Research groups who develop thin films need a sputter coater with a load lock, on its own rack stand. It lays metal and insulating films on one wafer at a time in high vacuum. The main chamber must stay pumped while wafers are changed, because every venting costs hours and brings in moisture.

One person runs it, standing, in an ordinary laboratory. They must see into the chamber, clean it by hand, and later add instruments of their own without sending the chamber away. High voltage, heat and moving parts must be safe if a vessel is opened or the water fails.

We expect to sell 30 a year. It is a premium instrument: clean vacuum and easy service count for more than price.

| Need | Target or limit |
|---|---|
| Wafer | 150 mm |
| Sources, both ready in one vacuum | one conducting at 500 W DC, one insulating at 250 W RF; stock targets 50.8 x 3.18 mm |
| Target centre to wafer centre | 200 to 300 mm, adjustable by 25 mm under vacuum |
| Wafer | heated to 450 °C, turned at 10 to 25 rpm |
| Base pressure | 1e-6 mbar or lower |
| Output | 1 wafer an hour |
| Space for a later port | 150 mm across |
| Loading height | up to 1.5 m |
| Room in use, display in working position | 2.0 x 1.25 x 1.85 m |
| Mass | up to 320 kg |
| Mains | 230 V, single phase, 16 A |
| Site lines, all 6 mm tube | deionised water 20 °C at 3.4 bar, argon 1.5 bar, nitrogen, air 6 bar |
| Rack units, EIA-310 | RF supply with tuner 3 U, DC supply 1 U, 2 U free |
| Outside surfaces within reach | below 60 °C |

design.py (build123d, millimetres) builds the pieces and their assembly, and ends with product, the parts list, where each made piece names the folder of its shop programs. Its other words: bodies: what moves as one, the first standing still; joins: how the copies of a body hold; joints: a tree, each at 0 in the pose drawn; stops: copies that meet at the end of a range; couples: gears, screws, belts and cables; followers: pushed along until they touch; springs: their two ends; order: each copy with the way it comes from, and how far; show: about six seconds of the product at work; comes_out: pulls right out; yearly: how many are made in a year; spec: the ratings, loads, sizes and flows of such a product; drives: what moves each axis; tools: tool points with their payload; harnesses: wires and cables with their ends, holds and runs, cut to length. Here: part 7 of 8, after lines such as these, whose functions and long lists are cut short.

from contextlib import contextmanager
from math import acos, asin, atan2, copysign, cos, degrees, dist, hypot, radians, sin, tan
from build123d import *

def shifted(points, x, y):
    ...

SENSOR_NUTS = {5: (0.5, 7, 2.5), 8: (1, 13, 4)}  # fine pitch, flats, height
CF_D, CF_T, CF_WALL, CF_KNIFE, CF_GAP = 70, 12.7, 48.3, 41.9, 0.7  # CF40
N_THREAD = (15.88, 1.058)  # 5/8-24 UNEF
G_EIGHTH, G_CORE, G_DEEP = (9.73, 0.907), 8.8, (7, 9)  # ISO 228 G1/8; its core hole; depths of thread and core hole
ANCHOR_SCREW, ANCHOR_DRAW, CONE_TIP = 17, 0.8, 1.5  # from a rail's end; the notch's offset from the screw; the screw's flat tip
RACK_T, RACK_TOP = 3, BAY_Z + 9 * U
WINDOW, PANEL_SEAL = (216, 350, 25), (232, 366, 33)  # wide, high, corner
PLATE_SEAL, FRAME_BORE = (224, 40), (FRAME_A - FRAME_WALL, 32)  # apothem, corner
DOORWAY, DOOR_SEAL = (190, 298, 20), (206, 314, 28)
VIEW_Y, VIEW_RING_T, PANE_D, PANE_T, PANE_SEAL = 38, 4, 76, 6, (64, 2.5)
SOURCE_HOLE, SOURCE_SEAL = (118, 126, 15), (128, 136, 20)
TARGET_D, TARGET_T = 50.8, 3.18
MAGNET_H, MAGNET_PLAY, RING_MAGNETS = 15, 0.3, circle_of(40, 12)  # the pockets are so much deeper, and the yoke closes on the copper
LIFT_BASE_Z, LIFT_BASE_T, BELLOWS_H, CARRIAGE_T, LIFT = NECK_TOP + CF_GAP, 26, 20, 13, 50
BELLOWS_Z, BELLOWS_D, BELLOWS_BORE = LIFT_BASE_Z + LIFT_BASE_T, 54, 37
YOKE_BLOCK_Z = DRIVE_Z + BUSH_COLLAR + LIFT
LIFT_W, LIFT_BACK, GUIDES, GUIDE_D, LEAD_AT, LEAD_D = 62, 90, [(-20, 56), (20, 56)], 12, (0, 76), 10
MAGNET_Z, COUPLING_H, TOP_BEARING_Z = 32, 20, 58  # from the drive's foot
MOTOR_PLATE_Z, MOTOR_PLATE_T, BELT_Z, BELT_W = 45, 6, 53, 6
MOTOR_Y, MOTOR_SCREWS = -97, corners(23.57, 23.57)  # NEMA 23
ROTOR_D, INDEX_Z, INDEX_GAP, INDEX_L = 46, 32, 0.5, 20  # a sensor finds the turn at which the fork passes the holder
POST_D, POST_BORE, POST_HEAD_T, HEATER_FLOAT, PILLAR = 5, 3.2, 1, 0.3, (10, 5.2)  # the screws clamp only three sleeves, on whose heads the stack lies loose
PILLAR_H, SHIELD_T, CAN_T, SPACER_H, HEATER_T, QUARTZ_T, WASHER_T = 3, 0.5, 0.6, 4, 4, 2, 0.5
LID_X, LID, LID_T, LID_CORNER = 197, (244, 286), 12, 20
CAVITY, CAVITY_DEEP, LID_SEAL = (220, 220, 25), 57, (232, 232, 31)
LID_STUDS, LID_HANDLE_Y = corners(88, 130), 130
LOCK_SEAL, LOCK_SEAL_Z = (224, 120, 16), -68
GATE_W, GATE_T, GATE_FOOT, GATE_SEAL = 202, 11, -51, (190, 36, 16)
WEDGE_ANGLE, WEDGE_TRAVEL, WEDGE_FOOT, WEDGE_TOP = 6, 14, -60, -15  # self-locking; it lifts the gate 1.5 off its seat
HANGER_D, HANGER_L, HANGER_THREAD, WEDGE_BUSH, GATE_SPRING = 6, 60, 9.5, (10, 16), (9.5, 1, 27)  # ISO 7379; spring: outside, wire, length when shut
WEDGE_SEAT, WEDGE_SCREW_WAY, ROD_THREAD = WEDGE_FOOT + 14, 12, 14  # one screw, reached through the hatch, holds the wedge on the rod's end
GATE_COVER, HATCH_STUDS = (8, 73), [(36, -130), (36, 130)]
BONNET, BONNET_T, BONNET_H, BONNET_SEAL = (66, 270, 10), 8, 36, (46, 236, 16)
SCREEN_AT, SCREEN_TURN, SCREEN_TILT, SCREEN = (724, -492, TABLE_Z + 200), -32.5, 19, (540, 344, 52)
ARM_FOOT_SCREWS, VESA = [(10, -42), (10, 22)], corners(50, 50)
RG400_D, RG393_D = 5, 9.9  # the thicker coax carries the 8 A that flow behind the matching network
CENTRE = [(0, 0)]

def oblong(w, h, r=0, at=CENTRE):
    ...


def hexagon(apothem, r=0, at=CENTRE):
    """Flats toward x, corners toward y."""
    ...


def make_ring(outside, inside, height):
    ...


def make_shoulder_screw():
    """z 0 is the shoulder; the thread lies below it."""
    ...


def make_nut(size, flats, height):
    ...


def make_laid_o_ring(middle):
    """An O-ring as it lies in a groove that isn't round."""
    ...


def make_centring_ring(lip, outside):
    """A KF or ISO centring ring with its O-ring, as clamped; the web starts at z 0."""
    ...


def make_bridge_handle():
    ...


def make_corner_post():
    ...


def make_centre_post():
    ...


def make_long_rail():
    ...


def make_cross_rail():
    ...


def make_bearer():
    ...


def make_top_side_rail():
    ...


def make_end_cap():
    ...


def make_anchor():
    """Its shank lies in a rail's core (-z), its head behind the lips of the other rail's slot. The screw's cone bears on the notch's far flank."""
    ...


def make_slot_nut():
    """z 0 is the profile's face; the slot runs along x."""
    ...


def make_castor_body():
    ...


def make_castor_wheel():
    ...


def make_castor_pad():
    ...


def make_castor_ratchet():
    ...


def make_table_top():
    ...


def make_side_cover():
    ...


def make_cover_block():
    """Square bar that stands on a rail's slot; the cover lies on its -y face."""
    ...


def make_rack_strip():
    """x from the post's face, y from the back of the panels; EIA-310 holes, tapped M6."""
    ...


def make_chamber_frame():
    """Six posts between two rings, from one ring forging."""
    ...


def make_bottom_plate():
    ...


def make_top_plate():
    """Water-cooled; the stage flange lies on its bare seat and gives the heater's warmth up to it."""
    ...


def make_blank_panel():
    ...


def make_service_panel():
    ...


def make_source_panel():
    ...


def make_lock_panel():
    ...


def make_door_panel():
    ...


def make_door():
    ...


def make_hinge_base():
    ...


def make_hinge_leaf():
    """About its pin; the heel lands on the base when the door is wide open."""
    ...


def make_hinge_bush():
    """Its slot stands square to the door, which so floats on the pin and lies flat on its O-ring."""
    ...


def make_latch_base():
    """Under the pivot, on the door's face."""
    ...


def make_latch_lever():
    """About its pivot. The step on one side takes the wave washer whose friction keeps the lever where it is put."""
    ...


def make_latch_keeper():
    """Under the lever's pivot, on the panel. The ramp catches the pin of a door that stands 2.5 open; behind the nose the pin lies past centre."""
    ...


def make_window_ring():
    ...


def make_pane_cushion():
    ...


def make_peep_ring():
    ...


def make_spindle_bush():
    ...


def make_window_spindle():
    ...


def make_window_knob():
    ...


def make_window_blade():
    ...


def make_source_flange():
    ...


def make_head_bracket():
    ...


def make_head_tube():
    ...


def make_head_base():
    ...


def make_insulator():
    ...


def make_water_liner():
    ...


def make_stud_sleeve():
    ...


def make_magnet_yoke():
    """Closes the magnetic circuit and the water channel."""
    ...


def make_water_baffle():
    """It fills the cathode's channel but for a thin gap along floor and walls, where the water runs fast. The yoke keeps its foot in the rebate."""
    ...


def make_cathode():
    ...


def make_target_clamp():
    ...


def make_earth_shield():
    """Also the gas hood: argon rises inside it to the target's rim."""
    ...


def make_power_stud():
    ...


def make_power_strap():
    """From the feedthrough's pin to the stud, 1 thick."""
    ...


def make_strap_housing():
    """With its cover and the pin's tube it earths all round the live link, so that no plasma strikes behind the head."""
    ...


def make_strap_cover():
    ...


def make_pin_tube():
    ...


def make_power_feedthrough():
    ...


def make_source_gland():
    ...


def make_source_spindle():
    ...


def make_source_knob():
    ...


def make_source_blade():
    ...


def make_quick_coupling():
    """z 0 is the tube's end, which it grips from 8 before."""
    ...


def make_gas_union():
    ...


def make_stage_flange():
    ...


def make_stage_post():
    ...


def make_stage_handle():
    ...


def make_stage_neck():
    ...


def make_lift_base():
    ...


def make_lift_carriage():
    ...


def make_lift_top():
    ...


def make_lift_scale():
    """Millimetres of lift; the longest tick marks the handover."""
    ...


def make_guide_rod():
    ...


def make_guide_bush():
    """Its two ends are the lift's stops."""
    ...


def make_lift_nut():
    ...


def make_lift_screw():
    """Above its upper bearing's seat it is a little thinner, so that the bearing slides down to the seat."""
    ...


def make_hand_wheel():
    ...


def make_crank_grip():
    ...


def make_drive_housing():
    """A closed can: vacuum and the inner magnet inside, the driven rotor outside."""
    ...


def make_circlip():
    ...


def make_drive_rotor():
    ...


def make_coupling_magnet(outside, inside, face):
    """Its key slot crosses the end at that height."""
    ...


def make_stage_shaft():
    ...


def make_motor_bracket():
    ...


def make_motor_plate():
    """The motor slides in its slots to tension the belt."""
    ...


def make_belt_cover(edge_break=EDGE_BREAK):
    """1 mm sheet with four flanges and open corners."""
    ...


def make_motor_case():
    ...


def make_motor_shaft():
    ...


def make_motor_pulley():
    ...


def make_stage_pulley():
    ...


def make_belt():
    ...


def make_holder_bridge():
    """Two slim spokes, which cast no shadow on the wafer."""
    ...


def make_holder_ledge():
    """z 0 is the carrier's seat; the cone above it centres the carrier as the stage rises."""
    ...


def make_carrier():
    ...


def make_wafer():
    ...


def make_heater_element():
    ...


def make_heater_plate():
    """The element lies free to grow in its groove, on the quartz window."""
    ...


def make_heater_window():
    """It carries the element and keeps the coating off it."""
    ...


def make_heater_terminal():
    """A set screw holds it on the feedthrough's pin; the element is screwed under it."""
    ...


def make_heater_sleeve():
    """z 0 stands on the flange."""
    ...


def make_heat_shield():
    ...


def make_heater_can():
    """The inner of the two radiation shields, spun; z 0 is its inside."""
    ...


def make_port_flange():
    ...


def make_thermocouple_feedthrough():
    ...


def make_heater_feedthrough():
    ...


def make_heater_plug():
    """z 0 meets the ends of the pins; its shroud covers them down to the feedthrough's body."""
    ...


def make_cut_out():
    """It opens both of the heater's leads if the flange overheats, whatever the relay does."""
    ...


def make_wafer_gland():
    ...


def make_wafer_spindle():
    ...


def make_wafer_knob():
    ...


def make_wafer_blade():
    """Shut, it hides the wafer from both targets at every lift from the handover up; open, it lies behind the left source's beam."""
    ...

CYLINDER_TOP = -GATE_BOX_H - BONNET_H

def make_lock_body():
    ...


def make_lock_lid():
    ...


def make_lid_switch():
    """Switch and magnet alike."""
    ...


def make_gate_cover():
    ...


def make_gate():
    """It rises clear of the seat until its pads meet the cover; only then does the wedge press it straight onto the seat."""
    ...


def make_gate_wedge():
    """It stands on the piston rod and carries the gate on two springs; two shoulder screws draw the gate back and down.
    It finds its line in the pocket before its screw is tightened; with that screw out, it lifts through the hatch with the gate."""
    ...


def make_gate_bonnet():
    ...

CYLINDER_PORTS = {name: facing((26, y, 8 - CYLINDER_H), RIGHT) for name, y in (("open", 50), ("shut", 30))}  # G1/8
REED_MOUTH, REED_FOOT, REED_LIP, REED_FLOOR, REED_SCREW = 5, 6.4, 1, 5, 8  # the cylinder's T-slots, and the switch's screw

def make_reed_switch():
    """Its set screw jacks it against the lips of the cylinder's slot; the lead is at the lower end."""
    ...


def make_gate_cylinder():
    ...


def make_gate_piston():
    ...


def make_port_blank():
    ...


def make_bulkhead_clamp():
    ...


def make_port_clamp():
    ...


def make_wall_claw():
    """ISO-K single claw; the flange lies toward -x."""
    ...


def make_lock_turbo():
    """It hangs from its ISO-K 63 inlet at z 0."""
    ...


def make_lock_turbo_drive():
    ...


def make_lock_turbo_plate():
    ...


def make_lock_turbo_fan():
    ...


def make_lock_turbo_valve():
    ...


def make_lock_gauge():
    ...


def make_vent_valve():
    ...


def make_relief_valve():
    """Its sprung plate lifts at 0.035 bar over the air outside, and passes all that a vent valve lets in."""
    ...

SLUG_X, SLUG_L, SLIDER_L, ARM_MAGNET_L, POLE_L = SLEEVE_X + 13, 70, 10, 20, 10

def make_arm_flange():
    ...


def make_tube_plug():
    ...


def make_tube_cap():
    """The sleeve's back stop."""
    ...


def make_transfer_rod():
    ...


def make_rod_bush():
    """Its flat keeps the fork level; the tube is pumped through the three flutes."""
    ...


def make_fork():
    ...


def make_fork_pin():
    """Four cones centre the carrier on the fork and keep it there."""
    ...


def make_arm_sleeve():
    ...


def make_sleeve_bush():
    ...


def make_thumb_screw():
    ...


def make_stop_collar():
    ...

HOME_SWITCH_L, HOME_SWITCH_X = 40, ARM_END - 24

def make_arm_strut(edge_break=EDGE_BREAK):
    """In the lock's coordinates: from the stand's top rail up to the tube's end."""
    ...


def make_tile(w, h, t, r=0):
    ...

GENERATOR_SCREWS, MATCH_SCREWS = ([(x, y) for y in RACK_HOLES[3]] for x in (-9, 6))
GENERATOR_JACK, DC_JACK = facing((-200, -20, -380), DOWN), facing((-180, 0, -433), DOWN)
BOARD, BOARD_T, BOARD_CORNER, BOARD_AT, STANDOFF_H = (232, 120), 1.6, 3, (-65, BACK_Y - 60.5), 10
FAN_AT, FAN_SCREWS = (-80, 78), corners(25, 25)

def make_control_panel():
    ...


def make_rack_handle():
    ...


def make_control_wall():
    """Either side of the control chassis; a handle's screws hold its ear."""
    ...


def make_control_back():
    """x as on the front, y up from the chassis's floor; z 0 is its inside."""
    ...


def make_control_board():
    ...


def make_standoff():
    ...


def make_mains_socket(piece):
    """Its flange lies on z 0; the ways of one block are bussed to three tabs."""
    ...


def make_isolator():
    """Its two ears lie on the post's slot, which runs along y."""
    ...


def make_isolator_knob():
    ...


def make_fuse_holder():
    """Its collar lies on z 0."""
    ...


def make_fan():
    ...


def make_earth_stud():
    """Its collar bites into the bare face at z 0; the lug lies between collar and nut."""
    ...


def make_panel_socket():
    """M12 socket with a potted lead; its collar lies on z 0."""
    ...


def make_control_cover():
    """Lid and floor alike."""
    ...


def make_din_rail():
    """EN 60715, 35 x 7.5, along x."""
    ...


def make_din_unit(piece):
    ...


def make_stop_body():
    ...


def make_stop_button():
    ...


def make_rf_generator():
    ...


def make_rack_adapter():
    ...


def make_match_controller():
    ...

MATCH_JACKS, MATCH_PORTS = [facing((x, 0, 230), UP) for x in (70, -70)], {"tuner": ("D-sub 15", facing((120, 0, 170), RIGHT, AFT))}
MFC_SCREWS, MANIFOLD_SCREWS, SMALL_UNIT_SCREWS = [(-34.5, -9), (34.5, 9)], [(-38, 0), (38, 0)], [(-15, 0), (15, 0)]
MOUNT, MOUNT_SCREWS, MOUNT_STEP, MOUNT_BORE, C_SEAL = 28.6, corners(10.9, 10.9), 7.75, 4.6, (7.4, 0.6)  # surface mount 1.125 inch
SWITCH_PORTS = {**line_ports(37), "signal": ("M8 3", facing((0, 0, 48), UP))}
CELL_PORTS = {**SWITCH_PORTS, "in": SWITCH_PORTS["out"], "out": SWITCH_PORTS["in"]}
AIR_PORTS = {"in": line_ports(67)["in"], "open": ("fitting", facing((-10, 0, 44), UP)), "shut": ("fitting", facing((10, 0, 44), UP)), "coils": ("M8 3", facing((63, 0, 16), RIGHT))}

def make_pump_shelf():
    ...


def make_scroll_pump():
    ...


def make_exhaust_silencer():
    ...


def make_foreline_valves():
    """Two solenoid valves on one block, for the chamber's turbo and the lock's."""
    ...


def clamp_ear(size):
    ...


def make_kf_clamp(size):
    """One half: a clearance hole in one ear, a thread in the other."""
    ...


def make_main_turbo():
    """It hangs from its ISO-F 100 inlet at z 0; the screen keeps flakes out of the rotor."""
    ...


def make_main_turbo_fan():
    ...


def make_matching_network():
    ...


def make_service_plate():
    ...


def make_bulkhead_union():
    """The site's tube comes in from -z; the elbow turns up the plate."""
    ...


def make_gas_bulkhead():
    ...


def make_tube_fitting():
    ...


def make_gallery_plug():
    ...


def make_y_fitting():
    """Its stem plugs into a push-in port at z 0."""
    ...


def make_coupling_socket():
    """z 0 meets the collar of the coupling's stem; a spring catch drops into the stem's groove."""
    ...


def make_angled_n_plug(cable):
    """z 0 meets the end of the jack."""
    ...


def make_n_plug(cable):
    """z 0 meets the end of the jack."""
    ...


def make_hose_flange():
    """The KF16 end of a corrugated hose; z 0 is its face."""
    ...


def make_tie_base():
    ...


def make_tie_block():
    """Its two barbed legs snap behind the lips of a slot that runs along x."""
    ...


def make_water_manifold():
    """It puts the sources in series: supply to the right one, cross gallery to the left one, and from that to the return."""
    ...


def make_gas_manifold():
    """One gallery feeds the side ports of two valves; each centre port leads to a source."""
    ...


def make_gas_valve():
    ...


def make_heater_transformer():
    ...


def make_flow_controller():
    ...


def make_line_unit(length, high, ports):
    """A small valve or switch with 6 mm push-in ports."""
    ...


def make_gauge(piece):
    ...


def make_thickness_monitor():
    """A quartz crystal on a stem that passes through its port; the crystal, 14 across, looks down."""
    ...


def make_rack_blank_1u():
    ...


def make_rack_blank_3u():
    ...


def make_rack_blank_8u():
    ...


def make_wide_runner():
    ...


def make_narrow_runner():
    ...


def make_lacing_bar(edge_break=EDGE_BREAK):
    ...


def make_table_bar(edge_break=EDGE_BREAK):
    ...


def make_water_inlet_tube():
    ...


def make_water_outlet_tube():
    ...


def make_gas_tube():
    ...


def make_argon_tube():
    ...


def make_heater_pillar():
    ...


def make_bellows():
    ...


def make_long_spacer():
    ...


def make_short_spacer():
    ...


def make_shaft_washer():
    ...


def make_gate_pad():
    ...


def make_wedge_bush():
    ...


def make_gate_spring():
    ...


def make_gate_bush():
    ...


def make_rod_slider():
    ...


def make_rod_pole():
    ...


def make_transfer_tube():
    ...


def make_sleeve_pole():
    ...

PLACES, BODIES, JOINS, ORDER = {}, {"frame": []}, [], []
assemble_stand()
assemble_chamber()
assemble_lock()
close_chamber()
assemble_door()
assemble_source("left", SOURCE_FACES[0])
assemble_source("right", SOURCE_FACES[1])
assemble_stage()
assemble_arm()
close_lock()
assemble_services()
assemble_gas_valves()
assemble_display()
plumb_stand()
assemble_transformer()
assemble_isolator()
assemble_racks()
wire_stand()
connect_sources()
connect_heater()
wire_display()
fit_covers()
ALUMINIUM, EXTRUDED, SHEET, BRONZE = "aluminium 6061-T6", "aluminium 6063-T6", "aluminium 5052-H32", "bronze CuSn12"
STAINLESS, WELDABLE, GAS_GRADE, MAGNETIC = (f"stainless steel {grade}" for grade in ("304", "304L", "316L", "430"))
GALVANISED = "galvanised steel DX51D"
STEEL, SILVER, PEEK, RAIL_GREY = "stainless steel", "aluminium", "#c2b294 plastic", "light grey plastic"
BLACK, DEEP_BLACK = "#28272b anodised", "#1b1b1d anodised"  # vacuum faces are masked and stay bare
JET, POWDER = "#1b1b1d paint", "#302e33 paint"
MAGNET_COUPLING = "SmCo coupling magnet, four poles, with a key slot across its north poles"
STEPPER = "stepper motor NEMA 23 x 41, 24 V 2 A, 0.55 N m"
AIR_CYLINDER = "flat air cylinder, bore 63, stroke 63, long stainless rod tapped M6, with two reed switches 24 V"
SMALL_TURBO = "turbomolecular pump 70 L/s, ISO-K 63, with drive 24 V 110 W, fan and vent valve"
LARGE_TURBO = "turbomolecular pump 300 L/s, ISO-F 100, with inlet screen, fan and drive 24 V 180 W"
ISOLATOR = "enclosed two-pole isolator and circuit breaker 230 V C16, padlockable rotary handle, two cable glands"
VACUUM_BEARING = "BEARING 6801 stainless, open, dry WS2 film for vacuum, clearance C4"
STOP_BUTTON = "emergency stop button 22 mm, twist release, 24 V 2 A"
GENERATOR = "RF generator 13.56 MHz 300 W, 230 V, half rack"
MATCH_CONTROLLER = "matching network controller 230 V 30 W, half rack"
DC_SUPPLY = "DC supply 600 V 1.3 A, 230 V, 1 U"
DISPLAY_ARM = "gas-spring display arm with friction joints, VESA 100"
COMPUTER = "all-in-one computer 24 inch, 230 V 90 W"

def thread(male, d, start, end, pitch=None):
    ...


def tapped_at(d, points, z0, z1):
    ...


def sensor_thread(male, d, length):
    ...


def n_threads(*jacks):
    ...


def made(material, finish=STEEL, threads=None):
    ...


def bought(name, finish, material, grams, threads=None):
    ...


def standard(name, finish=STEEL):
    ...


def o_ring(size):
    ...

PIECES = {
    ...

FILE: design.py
    "Lift nut": made(BRONZE, "bronze", tapped_at(LEAD_D, CENTRE, -5, CARRIAGE_T)),
    "Guide rod": made(STAINLESS),
    "Lift screw": made("stainless steel 303", STEEL, [thread(True, LEAD_D, (0, 0, YOKE_BLOCK_Z), (0, 0, BELLOWS_Z))]),
    "Lift top": made(STAINLESS),
    "Lift scale": made(STAINLESS),
    "Hand wheel": made(ALUMINIUM, "aluminium"),
    "Crank grip": bought("cylindrical grip 12 x 25 with M5 stud", "black plastic", "bakelite", 7, [thread(True, 5, (0, 0, 0), (0, 0, -8))]),
    "Stage shaft": made(GAS_GRADE),
    "Long spacer": made(STAINLESS),
    "Short spacer": made(STAINLESS),
    "Inner magnet": bought(MAGNET_COUPLING, "nickel", "samarium cobalt", 35),
    "Outer magnet": bought(MAGNET_COUPLING + ", outer ring", "nickel", "samarium cobalt", 92),
    "Shaft washer": made(STAINLESS),
    "Drive housing": made(GAS_GRADE),
    "Drive rotor": made(MAGNETIC),
    "Circlip 25": {**bought("circlip DIN 471 25 x 1.2", "blackened steel", "spring steel", 2), "flexible": True},
    "Motor bracket": made(ALUMINIUM, "aluminium"),
    "Index sensor": bought("inductive sensor M5 x 0.5, PNP, 24 V 0.2 W, with lead", STEEL, STAINLESS, 3, [sensor_thread(True, 5, INDEX_L)]),
    "Sensor nut M5": bought("sensor nut M5 x 0.5", STEEL, STAINLESS, 0.5, [sensor_thread(False, 5, SENSOR_NUTS[5][2])]),
    "Motor plate": made(ALUMINIUM, "aluminium"),
    "Motor case": bought(STEPPER, "#6c6c70 paint", "steel C45", 460, tapped_at(4, MOTOR_SCREWS, 0, -8)),
    "Motor shaft": bought(STEPPER, STEEL, "steel C45", 12),
    "Motor pulley": bought("timing pulley HTD 3M, 20 teeth, bore 6.35", "aluminium", ALUMINIUM, 9, [thread(False, 3, (0, -7.5, BELT_W + 4.5), (0, -3.2, BELT_W + 4.5))]),
    "Stage pulley": made(ALUMINIUM, "aluminium"),
    "Belt": bought("timing belt HTD 318-3M-6", "black rubber", "rubber CR", 5),
    "Belt cover": made(STAINLESS),
    "Holder bridge": made(STAINLESS),
    "Holder ledge": made(STAINLESS),
    "Carrier": made(STAINLESS),
    "Wafer": {**bought("silicon wafer 150 mm", "chrome", "silicon", 27), "prop": True},
    # load lock and transfer arm
    "Lock body": made(ALUMINIUM, "#26272f anodised", tapped_at(5, shifted(LID_STUDS, LID_X, 0) + HATCH_STUDS, 0, -10)),
    "Lock lid": made(ALUMINIUM, BLACK),
    "Lid switch": bought("coded magnetic safety switch 24 V 0.5 A, with lead", "black plastic", "PBT-GF30", 9),
    "Lid magnet": bought("coded actuating magnet, 36 x 11 x 13", "black plastic", "PBT-GF30", 12),
    "Gate cover": made(ALUMINIUM, BLACK),
    "Gate": made(ALUMINIUM, "aluminium"),
    "Gate wedge": made(ALUMINIUM, "aluminium"),
    "Wedge bush": made("PEEK", PEEK),
    "Gate spring": made(STAINLESS),
    "Shoulder screw": bought("stainless shoulder screw ISO 7379, 6 x 60, M5", STEEL, STAINLESS, 17, [thread(True, 5, (0, 0, 0), (0, 0, -HANGER_THREAD))]),
    "Gate pad": made("PEEK", PEEK),
    "Gate bonnet": made(ALUMINIUM, "aluminium"),
    "Gate bush": made("PEEK", PEEK),
    "Gate cylinder": bought(AIR_CYLINDER, SILVER, EXTRUDED, 2100, [thread(False, G_EIGHTH[0], mouth.origin, mouth.offset(-8).origin, G_EIGHTH[1])
                                                                   for mouth in CYLINDER_PORTS.values()]),
    "Gate piston": bought(AIR_CYLINDER, STEEL, STAINLESS, 440, tapped_at(6, CENTRE, WEDGE_FOOT - CYLINDER_TOP, WEDGE_FOOT - CYLINDER_TOP - ROD_THREAD)),
    "Reed switch": bought(AIR_CYLINDER, "black plastic", "PA6", 1, [thread(False, 2.5, (0, 2, REED_SCREW), (0, 0.4 - REED_FLOOR, REED_SCREW))]),
    "Gate O-ring": o_ring("132x3.53"),
    "Bonnet O-ring": o_ring("167x3.53"),
    "Lock O-ring": o_ring("207x3.53"),
    "Lid O-ring": o_ring("275x3.53"),
    "Centring ring KF25": bought("centring ring KF25 with FKM O-ring", STEEL, STAINLESS, 9),
    "Port blank": bought("blank flange KF25", STEEL, STAINLESS, 35),
    "Port clamp": made(STAINLESS),
    "Lock gauge": bought("Pirani gauge 24 V 1 W on a KF25 elbow", STEEL, STAINLESS, 210),
    "Centring ring ISO63": bought("centring ring ISO 63 with FKM O-ring", "aluminium", ALUMINIUM, 30),
    "Lock turbo": bought(SMALL_TURBO, "aluminium", ALUMINIUM, 1700),
    "Lock turbo band": bought(SMALL_TURBO, "#9c1f2e paint", ALUMINIUM, 20),
    "Lock turbo plate": bought(SMALL_TURBO, "aluminium", ALUMINIUM, 80),
    "Lock turbo drive": bought(SMALL_TURBO, "#8a878b paint", ALUMINIUM, 450),
    "Lock turbo fan": bought(SMALL_TURBO, "aluminium", ALUMINIUM, 120),
    "Lock turbo valve": bought(SMALL_TURBO, "#4a4644 paint", ALUMINIUM, 80),
    "Wall claw": bought("single claw ISO-K 63", "zinc steel", "steel C45", 25),
    "Rod bush": made("PEEK", PEEK),
    "Transfer rod": made(GAS_GRADE),
    "Rod slider": made("PEEK", PEEK),
    "Rod magnet": bought("SmCo ring magnet 31 x 12 x 20", "nickel", "samarium cobalt", 106),
    "Rod pole": made(MAGNETIC),
    "Rod washer": bought("large washer ISO 7093 M6", STEEL, STAINLESS, 3),
    "Fork": made(STAINLESS),
    "Fork pin": made(STAINLESS),
    "Transfer tube": made(GAS_GRADE),
    "Arm flange": made(WELDABLE),
    "Tube plug": made(WELDABLE),
    "Tube cap": made(STAINLESS),
    "Stop collar": made(STAINLESS),
    "Arm sleeve": made(STAINLESS),
    "Sleeve bush": made("acetal (POM)", "white plastic"),
    "Sleeve magnet": bought("SmCo ring magnet 50 x 36 x 20", "nickel", "samarium cobalt", 156),
    "Sleeve pole": made(MAGNETIC),
    "Thumb screw": bought("knurled thumb screw M4", STEEL, STAINLESS, 10, [thread(True, 4, (0, 0, 13), (0, 0, 0))]),
    "Arm strut": made(STAINLESS),
    "Home switch": bought("reed proximity switch M8 x 1, 24 V 0.5 A, with lead", STEEL, STAINLESS, 10, [sensor_thread(True, 8, HOME_SWITCH_L)]),
    "Sensor nut M8": bought("sensor nut M8 x 1", STEEL, STAINLESS, 3, [sensor_thread(False, 8, SENSOR_NUTS[8][2])]),
    # pumps and services
    "Centring ring ISO100": bought("centring ring ISO 100 with FKM O-ring", "aluminium", ALUMINIUM, 60),
    "Main turbo": bought(LARGE_TURBO, "aluminium", ALUMINIUM, 7000),
    "Main turbo fan": bought(LARGE_TURBO, "aluminium", ALUMINIUM, 250),
    "Scroll pump": bought("dry scroll pump 6 m3/h 230 V 280 W", "#8a878b paint", "aluminium A380", 26000),
    "Exhaust silencer": bought("exhaust silencer KF16", "aluminium", ALUMINIUM, 60),
    "Foreline valves": bought("double solenoid foreline valve KF25 to KF16, 24 V 12 W", "aluminium", ALUMINIUM, 1300),
    "Bulkhead clamp": bought("half of a bulkhead clamp KF25", "aluminium", "aluminium 6061", 22),
    "Clamp KF25": bought("half of a bolted clamp KF25", "aluminium", "aluminium A380", 25, [thread(False, 4, (-clamp_ear(25), 0.5, 0), (-clamp_ear(25), 6, 0))]),
    "Clamp KF16": bought("half of a bolted clamp KF16", "aluminium", "aluminium A380", 18, [thread(False, 4, (-clamp_ear(16), 0.5, 0), (-clamp_ear(16), 6, 0))]),
    "Centring ring KF16": bought("centring ring KF16 with FKM O-ring", STEEL, STAINLESS, 6),
    "Hose flange": bought("KF16 end of a corrugated vacuum hose", STEEL, STAINLESS, 30),
    "Matching network": bought("automatic RF matching network 13.56 MHz 300 W", "aluminium", SHEET, 4500, n_threads(*MATCH_JACKS)),
    "Service plate": made(SHEET, POWDER),
    "Bulkhead union": bought("push-in bulkhead elbow 6 mm", "nickel", "brass C360", 36, [thread(True, 16, (0, 0, 0), (0, 0, -18), 1)]),
    "Gas bulkhead": bought("twin-ferrule compression bulkhead elbow for 6 mm tube", STEEL, GAS_GRADE, 55, [thread(True, 16, (0, 0, 0), (0, 0, -18), 1)]),
    "Argon tube": made(GAS_GRADE),
    "Bulkhead nut": bought("bulkhead nut M16 x 1", "nickel", "brass C360", 4, [thread(False, 16, (0, 0, 0), (0, 0, 4), 1)]),
    "Water manifold": made("stainless steel 316"),
    "Tube fitting": bought("push-in fitting G1/8 for 6 mm tube, with sealing ring", "nickel", "brass C360", 9, [thread(True, G_EIGHTH[0], (0, 0, 0), (0, 0, -5.5), G_EIGHTH[1])]),
    "Gallery plug": bought("screw plug G1/8 with sealing ring", STEEL, "stainless steel 316", 6, [thread(True, G_EIGHTH[0], (0, 0, 0), (0, 0, -5.5), G_EIGHTH[1])]),
    "Y fitting": bought("push-in Y with stem, 6 mm", "black plastic", "PBT-GF30", 8),
    "Flow controller": bought("mass flow controller, argon 100 sccm, 6 mm compression ends, 24 V 5 W", STEEL, GAS_GRADE, 900, tapped_at(4, MFC_SCREWS, 0, 8)),
    "Flow switch": bought("water flow switch 1 L/min 24 V", "black plastic", "PPS-GF40", 90, tapped_at(4, SMALL_UNIT_SCREWS, 0, 8)),
    "Conductivity switch": bought("water conductivity switch, opens above 10 uS/cm, 24 V 1 W", "black plastic", "PPS-GF40", 90, tapped_at(4, SMALL_UNIT_SCREWS, 0, 8)),
    "Air valve": bought("5/3 solenoid valve, exhausted when off, with inlet throttle, 24 V 1 W", "#8a878b paint", "aluminium A380", 160, tapped_at(4, SMALL_UNIT_SCREWS, 0, 8)),
    "Gas manifold": made(GAS_GRADE),
    "Gas valve": bought("solenoid diaphragm valve, surface mount 1.125, 24 V 3 W, shut when off", STEEL, GAS_GRADE, 170),
    "C-seal": bought("C-seal for surface mount 1.125", STEEL, GAS_GRADE, 0.2),
    "Gas fitting": bought("compression fitting G1/8 for 6 mm tube, with FKM ring", STEEL, GAS_GRADE, 12, [thread(True, G_EIGHTH[0], (0, 0, 0), (0, 0, -5.5), G_EIGHTH[1])]),
    "Heater transformer": bought("enclosed safety transformer 230 V to 48 V 1000 VA, with 20 A output fuse", "#8a878b paint", "steel DC01", 11000),
    "Panel socket": bought("M12 panel socket with M16 x 1 fixing, A-coded, 250 V 4 A", "nickel", "brass C360", 25, [thread(True, 16, (0, 0, 0), (0, 0, -14), 1)]),
    "Heater socket": bought("M12 power panel socket with M16 x 1 fixing, S-coded, 630 V 12 A", "nickel", "brass C360", 25, [thread(True, 16, (0, 0, 0), (0, 0, -14), 1)]),
    "Outlet fuse": bought("fuse T10 A 250 V in a panel holder M16 x 1", "black plastic", "PA6 V0", 14, [thread(True, 16, (0, 0, 0), (0, 0, -14), 1)]),
    "Control fuse": bought("fuse T6.3 A 250 V in a panel holder M16 x 1", "black plastic", "PA6 V0", 14, [thread(True, 16, (0, 0, 0), (0, 0, -14), 1)]),
    "N plug": bought("N crimp plug for RG400, 1 kV", "nickel", "brass C360", 30, [thread(False, N_THREAD[0], (0, 0, -9), (0, 0, 0), N_THREAD[1])]),
    "Angled N plug": bought("angled N crimp plug for RG400, 1 kV", "nickel", "brass C360", 45, [thread(False, N_THREAD[0], (0, 0, -9), (0, 0, 0), N_THREAD[1])]),
    "Heavy N plug": bought("N crimp plug for RG393, 1 kV 10 A", "nickel", "brass C360", 38, [thread(False, N_THREAD[0], (0, 0, -9), (0, 0, 0), N_THREAD[1])]),
    "Heavy angled N plug": bought("angled N crimp plug for RG393, 1 kV 10 A", "nickel", "brass C360", 55, [thread(False, N_THREAD[0], (0, 0, -9), (0, 0, 0), N_THREAD[1])]),
    "Earth stud": bought("earth stud M6 with toothed collar and nut", "nickel", "brass C360", 12, [thread(True, 6, (0, 0, 0), (0, 0, -9))]),
    "Tie block": bought("cable tie mount for slot 8", "black plastic", "PA6", 2),
    "Tie base": bought("self-adhesive cable tie base 25 x 25", "black plastic", "ABS", 2),
    # rack units
    "Control panel": made(SHEET, POWDER),
    "Control wall": made(GALVANISED, "zinc steel"),
    "Control back": made(GALVANISED, "zinc steel"),
    "Control cover": made(GALVANISED, "zinc steel"),
    "Control board": made("FR4", "green plastic"),
    "Lacing bar": made(GALVANISED, "zinc steel"),
    "Table bar": made(GALVANISED, "zinc steel"),
    "Standoff": bought("hexagon standoff M3 x 10, male and female", "nickel", "brass C360", 2,
                       [thread(True, 3, (0, 0, 0), (0, 0, -4)), thread(False, 3, (0, 0, STANDOFF_H), (0, 0, STANDOFF_H - 7))]),
    "Mains inlet": bought("appliance inlet IEC C20, 250 V 16 A", "black plastic", "PA6 V0", 20),
    "Switched outlets": bought("block of four appliance outlets IEC F, 250 V 15 A", "black plastic", "PA6 V0", 55),
    "Computer outlet": bought("appliance outlet IEC F, 250 V 10 A", "black plastic", "PA6 V0", 15),
    "Fan": bought("fan 60 x 25, 24 V 2 W, with lead", "black plastic", "PBT-GF30 V0", 60, tapped_at(4, FAN_SCREWS, 0, 25)),
    "Rack handle": bought("rack handle, holes 88 apart", JET, ALUMINIUM, 55, tapped_at(5, [(0, -44), (0, 44)], 0, 10)),
    "Stop body": bought(STOP_BUTTON, "#e8c020 plastic", "PA6", 45, [thread(True, 22, (0, 0, 0), (0, 0, -14), 1)]),
    "Stop button": bought(STOP_BUTTON, "#d82a35 plastic", "PA6", 20),
    "Stop nut": bought("ring nut M22 x 1", "black plastic", "PA6", 3, [thread(False, 22, (0, 0, 0), (0, 0, 6), 1)]),
    "DIN rail": bought("top-hat rail 35 x 7.5, 370 long", "zinc steel", "steel DC01", 125),
    "Isolator": bought(ISOLATOR, RAIL_GREY, "PA6 V0", 620),
    "Isolator knob": bought(ISOLATOR, "#d82a35 plastic", "PA6 V0", 25),
    "Contactor": bought("contactor 230 V 18 A, coil 24 V", RAIL_GREY, "PA6 V0", 480),
    "Control supply": bought("rail power supply 230 V to 24 V 20 A", "aluminium", SHEET, 1000),
    "Stepper driver": bought("stepper driver 24 V 2 A", "black plastic", "PA6 V0", 200),
    "Heater relay": bought("peak-switching solid-state relay 230 V 10 A with 6.3 A slow fuse, input 24 V", "black plastic", "PA6 V0", 230),
    "Terminal block": bought("rail terminal block, 16 ways for 4 mm2 with ferrule, 32 A, in six bridged groups", RAIL_GREY, "PA6 V0", 150),
    "RF generator": bought(GENERATOR, "#33353b paint", SHEET, 7000, tapped_at(4, GENERATOR_SCREWS, -RACK_T, -RACK_T - 6) + n_threads(GENERATOR_JACK)),
    "Generator display": bought(GENERATOR, "#252c78 plastic", "PC", 5),
    "Generator key": bought(GENERATOR, "#9c9da3 plastic", "PC", 1),
    "Rack adapter": made(SHEET, JET),
    "Match controller": bought(MATCH_CONTROLLER, "#33353b paint", SHEET, 1800, tapped_at(4, MATCH_SCREWS, -RACK_T, -RACK_T - 6)),
    "Controller display": bought(MATCH_CONTROLLER, "#252c78 plastic", "PC", 5),
    "Controller key": bought(MATCH_CONTROLLER, "#9c9da3 plastic", "PC", 1),
    "DC supply": bought(DC_SUPPLY, "#c9c5c0 paint", "steel DC01", 7000, n_threads(DC_JACK)),
    "DC switch": bought(DC_SUPPLY, "black plastic", "PA6", 8),
    "DC knob": bought(DC_SUPPLY, "#dedbd5 plastic", "ABS", 4),
    "DC display": bought(DC_SUPPLY, "#3a2624 plastic", "PC", 3),
    "DC handle": bought(DC_SUPPLY, JET, ALUMINIUM, 6),
    # display
    "Display base": bought(DISPLAY_ARM, JET, "aluminium A380", 600, tapped_at(8, ARM_FOOT_SCREWS, 0, 16)),
    "Display lower arm": bought(DISPLAY_ARM, "#38373b paint", "aluminium A380", 650),
    "Display upper arm": bought(DISPLAY_ARM, JET, "aluminium A380", 1100),
    "Display head": bought(DISPLAY_ARM, JET, "aluminium A380", 350),
    "Computer": bought(COMPUTER, "#323236 plastic", "PC-ABS", 5400, tapped_at(4, VESA, -SCREEN[2], 10 - SCREEN[2])),
    "Computer screen": bought(COMPUTER, "#767178 plastic", "soda-lime glass", 400),
    # standard parts
    "Bearing 688 inner": standard("BEARING 688"),
    "Bearing 688 outer": standard("BEARING 688"),
    "Bearing 6801 inner": standard(VACUUM_BEARING),
    "Bearing 6801 outer": standard(VACUUM_BEARING),
    "Bearing 6805 inner": standard("BEARING 6805"),
    "Bearing 6805 outer": standard("BEARING 6805"),
    "Wing nut M5": standard("DIN315 M5"),
    "Thin nut M12": standard("ISO4035 M12"),
    "Nut M6": standard("ISO4032 M6"),
    "Washer M8": standard("ISO7089 M8"),
    "Washer M4": standard("ISO7089 M4"),
    "Washer M3": standard("ISO7089 M3"),
    "Wave washer M5": standard("DIN137 M5"),
    "E-clip 6": standard("DIN6799 6"),
    "Stud M5x30": standard("ROD M5x30"),
    "Black screw M4x8": standard("ISO7380 M4x8", "blackened steel"),
    "Button screw M3x4": standard("ISO7380 M3x4"),
    "Button screw M3x6": standard("ISO7380 M3x6"),
    "Button screw M4x10": standard("ISO7380 M4x10"),
    "Button screw M5x12": standard("ISO7380 M5x12"),
    "Button screw M5x18": standard("ISO7380 M5x18"),
    "Button screw M5x20": standard("ISO7380 M5x20"),
    "Button screw M6x12": standard("ISO7380 M6x12"),
    "Button screw M6x14": standard("ISO7380 M6x14"),
    "Button screw M6x16": standard("ISO7380 M6x16"),
    "Button screw M8x20": standard("ISO7380 M8x20"),
    "Cap screw M3x8": standard("ISO4762 M3x8"),
    "Cap screw M4x10": standard("ISO4762 M4x10"),
    "Cap screw M4x12": standard("ISO4762 M4x12"),
    "Cap screw M4x16": standard("ISO4762 M4x16"),
    "Cap screw M4x20": standard("ISO4762 M4x20"),
    "Cap screw M5x10": standard("ISO4762 M5x10"),
    "Cap screw M5x12": standard("ISO4762 M5x12"),
    "Cap screw M5x16": standard("ISO4762 M5x16"),
    "Cap screw M5x20": standard("ISO4762 M5x20"),
    "Cap screw M6x12": standard("ISO4762 M6x12"),
    "Cap screw M6x16": standard("ISO4762 M6x16"),
    "Cap screw M6x20": standard("ISO4762 M6x20"),
    "Cap screw M6x25": standard("ISO4762 M6x25"),
    "Cap screw M6x35": standard("ISO4762 M6x35"),
    "Cap screw M8x30": standard("ISO4762 M8x30"),
    "Cap screw M8x35": standard("ISO4762 M8x35"),
    "Cap screw M8x55": standard("ISO4762 M8x55"),
    "Dowel 2.5x6": standard("ISO2338 2.5x6"),
    "Dowel 2.5x16": standard("ISO2338 2.5x16"),
    "Dowel 5x12": standard("ISO2338 5x12"),
    "Dowel 5x18": standard("ISO2338 5x18"),
    "Dowel 5x30": standard("ISO2338 5x30"),
    "Dowel 6x45": standard("ISO2338 6x45"),
    "O-ring 5.5x1.5": o_ring("5.5x1.5"),
    "O-ring 6x1.5": o_ring("6x1.5"),
    "O-ring 14x1.5": o_ring("14x1.5"),
    "O-ring 16x1.5": o_ring("16x1.5"),
    "O-ring 16x2.5": o_ring("16x2.5"),
    "O-ring 18x2.5": o_ring("18x2.5"),
    "O-ring 28x2.5": o_ring("28x2.5"),
    "O-ring 36x2.5": o_ring("36x2.5"),
    "O-ring 51x1.5": o_ring("51x1.5"),
    "O-ring 64x2.5": o_ring("64x2.5"),
    "O-ring 247x3.53": o_ring("247x3.53"),
    "Set screw M2.5x3": standard("ISO4026 M2.5x3"),
    "Set screw M3x4": standard("ISO4026 M3x4"),
    "Set screw M4x6": standard("ISO4026 M4x6"),
    "Set screw M6x10": bought("cone-point set screw ISO 4027, M6 x 10", STEEL, "steel C45", 1.4, [thread(True, 6, (0, 0, CONE_TIP / 2 + 10), (0, 0, 3))]),
    "Sunk screw M4x12": standard("ISO10642 M4x12"),
    "Sunk screw M5x14": standard("ISO10642 M5x14"),
    "Sunk screw M6x16": standard("ISO10642 M6x16"),
    "Sunk screw M6x20": standard("ISO10642 M6x20"),
    "Vented button screw M3x6": standard("ISO7380 M3x6 vented"),
    "Vented button screw M3x25": standard("ISO7380 M3x25 vented"),
    "Vented button screw M4x6": standard("ISO7380 M4x6 vented"),
    "Vented button screw M5x10": standard("ISO7380 M5x10 vented"),
    "Vented cap screw M2.5x5": standard("ISO4762 M2.5x5 vented"),
    "Vented cap screw M3x8": standard("ISO4762 M3x8 vented"),
    "Vented cap screw M3x16": standard("ISO4762 M3x16 vented"),
    "Vented cap screw M3x25": standard("ISO4762 M3x25 vented"),
    "Vented cap screw M6x12": standard("ISO4762 M6x12 vented"),
    "Vented cap screw M6x25": standard("ISO4762 M6x25 vented"),
    "Vented sunk screw M3x10": standard("ISO10642 M3x10 vented"),
}


def copies(piece, shape):
    return [place * shape for place in PLACES[piece]]


if __name__ == "__main__":
    assembly = Compound(children=[
        *copies("Corner post", make_corner_post()),  # Corner post
        *copies("Centre post", make_centre_post()),  # Centre post
        *copies("Long rail", make_long_rail()),  # Long rail
        *copies("Cross rail", make_cross_rail()),  # Cross rail
        *copies("Bearer", make_bearer()),  # Bearer
        *copies("Top side rail", make_top_side_rail()),  # Top side rail
        *copies("End cap", make_end_cap()),  # End cap
        *copies("Anchor", make_anchor()),  # Anchor
        *copies("Slot nut", make_slot_nut()),  # Slot nut
        *copies("Castor body", make_castor_body()),  # Castor body
        *copies("Castor wheel", make_castor_wheel()),  # Castor wheel
        *copies("Castor pad", make_castor_pad()),  # Castor pad
        *copies("Castor ratchet", make_castor_ratchet()),  # Castor ratchet
        *copies("Rack strip", make_rack_strip()),  # Rack strip
        *copies("Wide runner", make_wide_runner()),  # Wide runner
        *copies("Narrow runner", make_narrow_runner()),  # Narrow runner
        *copies("Pump shelf", make_pump_shelf()),  # Pump shelf
        *copies("Table top", make_table_top()),  # Table top
        *copies("Cover block", make_cover_block()),  # Cover block
        *copies("Side cover", make_side_cover()),  # Side cover
        *copies("Rack blank 1U", make_rack_blank_1u()),  # Rack blank 1U
        *copies("Rack blank 3U", make_rack_blank_3u()),  # Rack blank 3U
        *copies("Rack blank 8U", make_rack_blank_8u()),  # Rack blank 8U
        *copies("Chamber frame", make_chamber_frame()),  # Chamber frame
        *copies("Bottom plate", make_bottom_plate()),  # Bottom plate
        *copies("Top plate", make_top_plate()),  # Top plate
        *copies("Lock panel", make_lock_panel()),  # Lock panel
        *copies("Service panel", make_service_panel()),  # Service panel
        *copies("Blank panel", make_blank_panel()),  # Blank panel
        *copies("Door panel", make_door_panel()),  # Door panel
        *copies("Source panel", make_source_panel()),  # Source panel
        *copies("Panel O-ring", make_laid_o_ring(oblong(*PANEL_SEAL))),  # Panel O-ring
        *copies("Plate O-ring", make_laid_o_ring(hexagon(*PLATE_SEAL))),  # Plate O-ring
        *copies("Door O-ring", make_laid_o_ring(oblong(*DOOR_SEAL))),  # Door O-ring
        *copies("Peep pane", make_ring(22, 0, 3)),  # Peep pane
        *copies("Peep ring", make_peep_ring()),  # Peep ring
        *copies("Door", make_door()),  # Door
        *copies("Hinge base", make_hinge_base()),  # Hinge base
        *copies("Hinge leaf", make_hinge_leaf()),  # Hinge leaf
        *copies("Hinge bush", make_hinge_bush()),  # Hinge bush
        *copies("Latch base", make_latch_base()),  # Latch base
        *copies("Latch lever", make_latch_lever()),  # Latch lever
        *copies("Latch keeper", make_latch_keeper()),  # Latch keeper
        *copies("Window pane", make_ring(PANE_D, 0, PANE_T)),  # Window pane
        *copies("Pane cushion", make_pane_cushion()),  # Pane cushion
        *copies("Window ring", make_window_ring()),  # Window ring
        *copies("Window spindle", make_window_spindle()),  # Window spindle
        *copies("Spindle bush", make_spindle_bush()),  # Spindle bush
        *copies("Window knob", make_window_knob()),  # Window knob
        *copies("Window blade", make_window_blade()),  # Window blade
        *copies("Chamber gauge", make_gauge("Chamber gauge")),  # Chamber gauge
        *copies("Vacuum switch", make_gauge("Vacuum switch")),  # Vacuum switch
        *copies("Vent valve", make_vent_valve()),  # Vent valve
        *copies("Relief valve", make_relief_valve()),  # Relief valve
        *copies("Thickness monitor", make_thickness_monitor()),  # Thickness monitor
        *copies("Source flange", make_source_flange()),  # Source flange
        *copies("Head base", make_head_base()),  # Head base
        *copies("Head bracket", make_head_bracket()),  # Head bracket
        *copies("Head tube", make_head_tube()),  # Head tube
        *copies("Water inlet tube", make_water_inlet_tube()),  # Water inlet tube
        *copies("Water outlet tube", make_water_outlet_tube()),  # Water outlet tube
        *copies("Gas tube", make_gas_tube()),  # Gas tube
        *copies("Quick coupling", make_quick_coupling()),  # Quick coupling
        *copies("Coupling sleeve", make_ring(15, 9, 13)),  # Coupling sleeve
        *copies("Coupling socket", make_coupling_socket()),  # Coupling socket
        *copies("Gas union", make_gas_union()),  # Gas union
        *copies("Cathode", make_cathode()),  # Cathode
        *copies("Centre magnet", make_ring(12, 0, MAGNET_H)),  # Centre magnet
        *copies("Ring magnet", make_ring(8, 0, MAGNET_H)),  # Ring magnet
        *copies("Magnet yoke", make_magnet_yoke()),  # Magnet yoke
        *copies("Insulator", make_insulator()),  # Insulator
        *copies("Water baffle", make_water_baffle()),  # Water baffle
        *copies("Water liner", make_water_liner()),  # Water liner

        *copies("Stud sleeve", make_stud_sleeve()),  # Stud sleeve
        *copies("Power stud", make_power_stud()),  # Power stud
        *copies("Power strap", make_power_strap()),  # Power strap
        *copies("Strap housing", make_strap_housing()),  # Strap housing
        *copies("Strap cover", make_strap_cover()),  # Strap cover
        *copies("Pin tube", make_pin_tube()),  # Pin tube
        *copies("Target", make_ring(TARGET_D, 0, TARGET_T)),  # Target
        *copies("Target clamp", make_target_clamp()),  # Target clamp
        *copies("Earth shield", make_earth_shield()),  # Earth shield
        *copies("Power feedthrough", make_power_feedthrough()),  # Power feedthrough
        *copies("Source gland", make_source_gland()),  # Source gland
        *copies("Source spindle", make_source_spindle()),  # Source spindle
        *copies("Source knob", make_source_knob()),  # Source knob
        *copies("Source blade", make_source_blade()),  # Source blade
        *copies("Source O-ring", make_laid_o_ring(oblong(*SOURCE_SEAL))),  # Source O-ring
        *copies("Bridge handle", make_bridge_handle()),  # Bridge handle
        *copies("Stage flange", make_stage_flange()),  # Stage flange
        *copies("Stage post", make_stage_post()),  # Stage post
        *copies("Stage handle", make_stage_handle()),  # Stage handle
        *copies("Wafer gland", make_wafer_gland()),  # Wafer gland
        *copies("Wafer spindle", make_wafer_spindle()),  # Wafer spindle
        *copies("Wafer knob", make_wafer_knob()),  # Wafer knob
        *copies("Wafer blade", make_wafer_blade()),  # Wafer blade
        *copies("Port flange", make_port_flange()),  # Port flange
        *copies("Thermocouple feedthrough", make_thermocouple_feedthrough()),  # Thermocouple feedthrough
        *copies("Heater feedthrough", make_heater_feedthrough()),  # Heater feedthrough
        *copies("Heater terminal", make_heater_terminal()),  # Heater terminal
        *copies("Heater element", make_heater_element()),  # Heater element
        *copies("Heater plate", make_heater_plate()),  # Heater plate
        *copies("Heater window", make_heater_window()),  # Heater window
        *copies("Heater can", make_heater_can()),  # Heater can
        *copies("Heat shield", make_heat_shield()),  # Heat shield
        *copies("Heater pillar", make_heater_pillar()),  # Heater pillar
        *copies("Heater spacer", make_ring(*PILLAR, SPACER_H)),  # Heater spacer
        *copies("Heater sleeve", make_heater_sleeve()),  # Heater sleeve
        *copies("Heater plug", make_heater_plug()),  # Heater plug
        *copies("Cut-out", make_cut_out()),  # Cut-out
        *copies("Stage neck", make_stage_neck()),  # Stage neck
        *copies("Neck nut", make_nut(25, 32, 7)),  # Neck nut
        *copies("Copper gasket", make_ring(CF_WALL - 0.15, 37, 2)),  # Copper gasket
        *copies("Lift base", make_lift_base()),  # Lift base
        *copies("Bellows", make_bellows()),  # Bellows
        *copies("Lift carriage", make_lift_carriage()),  # Lift carriage
        *copies("Guide bush", make_guide_bush()),  # Guide bush
        *copies("Lift nut", make_lift_nut()),  # Lift nut
        *copies("Guide rod", make_guide_rod()),  # Guide rod
        *copies("Lift screw", make_lift_screw()),  # Lift screw
        *copies("Lift top", make_lift_top()),  # Lift top
        *copies("Lift scale", make_lift_scale()),  # Lift scale
        *copies("Hand wheel", make_hand_wheel()),  # Hand wheel
        *copies("Crank grip", make_crank_grip()),  # Crank grip
        *copies("Stage shaft", make_stage_shaft()),  # Stage shaft
        *copies("Long spacer", make_long_spacer()),  # Long spacer
        *copies("Short spacer", make_short_spacer()),  # Short spacer
        *copies("Inner magnet", make_coupling_magnet(20.4, 12.05, 0)),  # Inner magnet
        *copies("Outer magnet", make_coupling_magnet(36.9, 25.6, COUPLING_H)),  # Outer magnet
        *copies("Shaft washer", make_shaft_washer()),  # Shaft washer
        *copies("Drive housing", make_drive_housing()),  # Drive housing
        *copies("Drive rotor", make_drive_rotor()),  # Drive rotor
        *copies("Circlip 25", make_circlip()),  # Circlip 25
        *copies("Motor bracket", make_motor_bracket()),  # Motor bracket
        *copies("Index sensor", make_ring(5, 0, INDEX_L)),  # Index sensor
        *copies("Sensor nut M5", make_nut(5, *SENSOR_NUTS[5][1:])),  # Sensor nut M5
        *copies("Motor plate", make_motor_plate()),  # Motor plate
        *copies("Motor case", make_motor_case()),  # Motor case
        *copies("Motor shaft", make_motor_shaft()),  # Motor shaft
        *copies("Motor pulley", make_motor_pulley()),  # Motor pulley
        *copies("Stage pulley", make_stage_pulley()),  # Stage pulley
        *copies("Belt", make_belt()),  # Belt
        *copies("Belt cover", make_belt_cover()),  # Belt cover
        *copies("Holder bridge", make_holder_bridge()),  # Holder bridge
        *copies("Holder ledge", make_holder_ledge()),  # Holder ledge
        *copies("Carrier", make_carrier()),  # Carrier
        *copies("Wafer", make_wafer()),  # Wafer
        *copies("Lock body", make_lock_body()),  # Lock body
        *copies("Lock lid", make_lock_lid()),  # Lock lid
        *copies("Lid switch", make_lid_switch()),  # Lid switch
        *copies("Lid magnet", make_lid_switch()),  # Lid magnet
        *copies("Gate cover", make_gate_cover()),  # Gate cover
        *copies("Gate", make_gate()),  # Gate
        *copies("Gate wedge", make_gate_wedge()),  # Gate wedge
        *copies("Wedge bush", make_wedge_bush()),  # Wedge bush
        *copies("Gate spring", make_gate_spring()),  # Gate spring
        *copies("Shoulder screw", make_shoulder_screw()),  # Shoulder screw
        *copies("Gate pad", make_gate_pad()),  # Gate pad
        *copies("Gate bonnet", make_gate_bonnet()),  # Gate bonnet
        *copies("Gate bush", make_gate_bush()),  # Gate bush
        *copies("Gate cylinder", make_gate_cylinder()),  # Gate cylinder
        *copies("Gate piston", make_gate_piston()),  # Gate piston
        *copies("Reed switch", make_reed_switch()),  # Reed switch
        *copies("Gate O-ring", make_laid_o_ring(oblong(*GATE_SEAL))),  # Gate O-ring
        *copies("Bonnet O-ring", make_laid_o_ring(oblong(*BONNET_SEAL))),  # Bonnet O-ring
        *copies("Lock O-ring", make_laid_o_ring(oblong(*LOCK_SEAL))),  # Lock O-ring
        *copies("Lid O-ring", make_laid_o_ring(oblong(*LID_SEAL))),  # Lid O-ring
        *copies("Centring ring KF25", make_centring_ring(26, 38)),  # Centring ring KF25
        *copies("Port blank", make_port_blank()),  # Port blank
        *copies("Port clamp", make_port_clamp()),  # Port clamp
        *copies("Lock gauge", make_lock_gauge()),  # Lock gauge
        *copies("Centring ring ISO63", make_centring_ring(69.7, 88)),  # Centring ring ISO63
        *copies("Lock turbo", make_lock_turbo()),  # Lock turbo
        *copies("Lock turbo band", make_ring(77, 74, 17)),  # Lock turbo band
        *copies("Lock turbo plate", make_lock_turbo_plate()),  # Lock turbo plate
        *copies("Lock turbo drive", make_lock_turbo_drive()),  # Lock turbo drive
        *copies("Lock turbo fan", make_lock_turbo_fan()),  # Lock turbo fan
        *copies("Lock turbo valve", make_lock_turbo_valve()),  # Lock turbo valve
        *copies("Wall claw", make_wall_claw()),  # Wall claw
        *copies("Rod bush", make_rod_bush()),  # Rod bush
        *copies("Transfer rod", make_transfer_rod()),  # Transfer rod
        *copies("Rod slider", make_rod_slider()),  # Rod slider
        *copies("Rod magnet", make_ring(31, 12.1, ARM_MAGNET_L)),  # Rod magnet
        *copies("Rod pole", make_rod_pole()),  # Rod pole
        *copies("Rod washer", make_ring(18, 6.4, 1.6)),  # Rod washer
        *copies("Fork", make_fork()),  # Fork
        *copies("Fork pin", make_fork_pin()),  # Fork pin
        *copies("Transfer tube", make_transfer_tube()),  # Transfer tube
        *copies("Arm flange", make_arm_flange()),  # Arm flange
        *copies("Tube plug", make_tube_plug()),  # Tube plug
        *copies("Tube cap", make_tube_cap()),  # Tube cap
        *copies("Stop collar", make_stop_collar()),  # Stop collar
        *copies("Arm sleeve", make_arm_sleeve()),  # Arm sleeve
        *copies("Sleeve bush", make_sleeve_bush()),  # Sleeve bush
        *copies("Sleeve magnet", make_ring(49.9, 36, ARM_MAGNET_L)),  # Sleeve magnet
        *copies("Sleeve pole", make_sleeve_pole()),  # Sleeve pole
        *copies("Thumb screw", make_thumb_screw()),  # Thumb screw
        *copies("Arm strut", make_arm_strut()),  # Arm strut
        *copies("Home switch", make_ring(8, 0, HOME_SWITCH_L)),  # Home switch
        *copies("Sensor nut M8", make_nut(8, *SENSOR_NUTS[8][1:])),  # Sensor nut M8
        *copies("Centring ring ISO100", make_centring_ring(101.7, 122)),  # Centring ring ISO100
        *copies("Main turbo", make_main_turbo()),  # Main turbo
        *copies("Main turbo fan", make_main_turbo_fan()),  # Main turbo fan
        *copies("Scroll pump", make_scroll_pump()),  # Scroll pump
        *copies("Exhaust silencer", make_exhaust_silencer()),  # Exhaust silencer
        *copies("Foreline valves", make_foreline_valves()),  # Foreline valves
        *copies("Bulkhead clamp", make_bulkhead_clamp()),  # Bulkhead clamp
        *copies("Clamp KF25", make_kf_clamp(25)),  # Clamp KF25
        *copies("Clamp KF16", make_kf_clamp(16)),  # Clamp KF16
        *copies("Centring ring KF16", make_centring_ring(17, 28)),  # Centring ring KF16
        *copies("Hose flange", make_hose_flange()),  # Hose flange
        *copies("Matching network", make_matching_network()),  # Matching network
        *copies("Service plate", make_service_plate()),  # Service plate
        *copies("Bulkhead union", make_bulkhead_union()),  # Bulkhead union
        *copies("Gas bulkhead", make_gas_bulkhead()),  # Gas bulkhead
        *copies("Argon tube", make_argon_tube()),  # Argon tube
        *copies("Bulkhead nut", make_nut(16, 19, 4)),  # Bulkhead nut
        *copies("Water manifold", make_water_manifold()),  # Water manifold
        *copies("Tube fitting", make_tube_fitting()),  # Tube fitting
        *copies("Gallery plug", make_gallery_plug()),  # Gallery plug
        *copies("Y fitting", make_y_fitting()),  # Y fitting
        *copies("Flow controller", make_flow_controller()),  # Flow controller
        *copies("Flow switch", make_line_unit(50, 40, SWITCH_PORTS)),  # Flow switch
        *copies("Conductivity switch", make_line_unit(50, 40, CELL_PORTS)),  # Conductivity switch
        *copies("Air valve", make_line_unit(110, 32, AIR_PORTS)),  # Air valve
        *copies("Gas manifold", make_gas_manifold()),  # Gas manifold
        *copies("Gas valve", make_gas_valve()),  # Gas valve
        *copies("C-seal", make_ring(C_SEAL[0] - 0.2, MOUNT_BORE, 2 * C_SEAL[1])),  # C-seal
        *copies("Gas fitting", make_tube_fitting()),  # Gas fitting
        *copies("Heater transformer", make_heater_transformer()),  # Heater transformer
        *copies("Panel socket", make_panel_socket()),  # Panel socket
        *copies("Heater socket", make_panel_socket()),  # Heater socket
        *copies("Outlet fuse", make_fuse_holder()),  # Outlet fuse
        *copies("Control fuse", make_fuse_holder()),  # Control fuse
        *copies("N plug", make_n_plug(RG400_D)),  # N plug
        *copies("Angled N plug", make_angled_n_plug(RG400_D)),  # Angled N plug
        *copies("Heavy N plug", make_n_plug(RG393_D)),  # Heavy N plug
        *copies("Heavy angled N plug", make_angled_n_plug(RG393_D)),  # Heavy angled N plug
        *copies("Earth stud", make_earth_stud()),  # Earth stud
        *copies("Tie block", make_tie_block()),  # Tie block
        *copies("Tie base", make_tie_base()),  # Tie base
        *copies("Control panel", make_control_panel()),  # Control panel
        *copies("Control wall", make_control_wall()),  # Control wall
        *copies("Control back", make_control_back()),  # Control back
        *copies("Control cover", make_control_cover()),  # Control cover
        *copies("Control board", make_control_board()),  # Control board
        *copies("Lacing bar", make_lacing_bar()),  # Lacing bar
        *copies("Table bar", make_table_bar()),  # Table bar
        *copies("Standoff", make_standoff()),  # Standoff
        *copies("Mains inlet", make_mains_socket("Mains inlet")),  # Mains inlet
        *copies("Switched outlets", make_mains_socket("Switched outlets")),  # Switched outlets
        *copies("Computer outlet", make_mains_socket("Computer outlet")),  # Computer outlet
        *copies("Fan", make_fan()),  # Fan
        *copies("Rack handle", make_rack_handle()),  # Rack handle
        *copies("Stop body", make_stop_body()),  # Stop body
        *copies("Stop button", make_stop_button()),  # Stop button
        *copies("Stop nut", make_nut(22, 27, 6)),  # Stop nut
        *copies("DIN rail", make_din_rail()),  # DIN rail
        *copies("Isolator", make_isolator()),  # Isolator
        *copies("Isolator knob", make_isolator_knob()),  # Isolator knob
        *copies("Contactor", make_din_unit("Contactor")),  # Contactor
        *copies("Control supply", make_din_unit("Control supply")),  # Control supply
        *copies("Stepper driver", make_din_unit("Stepper driver")),  # Stepper driver
        *copies("Heater relay", make_din_unit("Heater relay")),  # Heater relay
        *copies("Terminal block", make_din_unit("Terminal block")),  # Terminal block
        *copies("RF generator", make_rf_generator()),  # RF generator
        *copies("Generator display", make_tile(76, 30, 0.6)),  # Generator display
        *copies("Generator key", make_tile(13, 13, 1.5, 1)),  # Generator key
        *copies("Rack adapter", make_rack_adapter()),  # Rack adapter
        *copies("Match controller", make_match_controller()),  # Match controller
        *copies("Controller display", make_tile(76, 29, 0.6)),  # Controller display
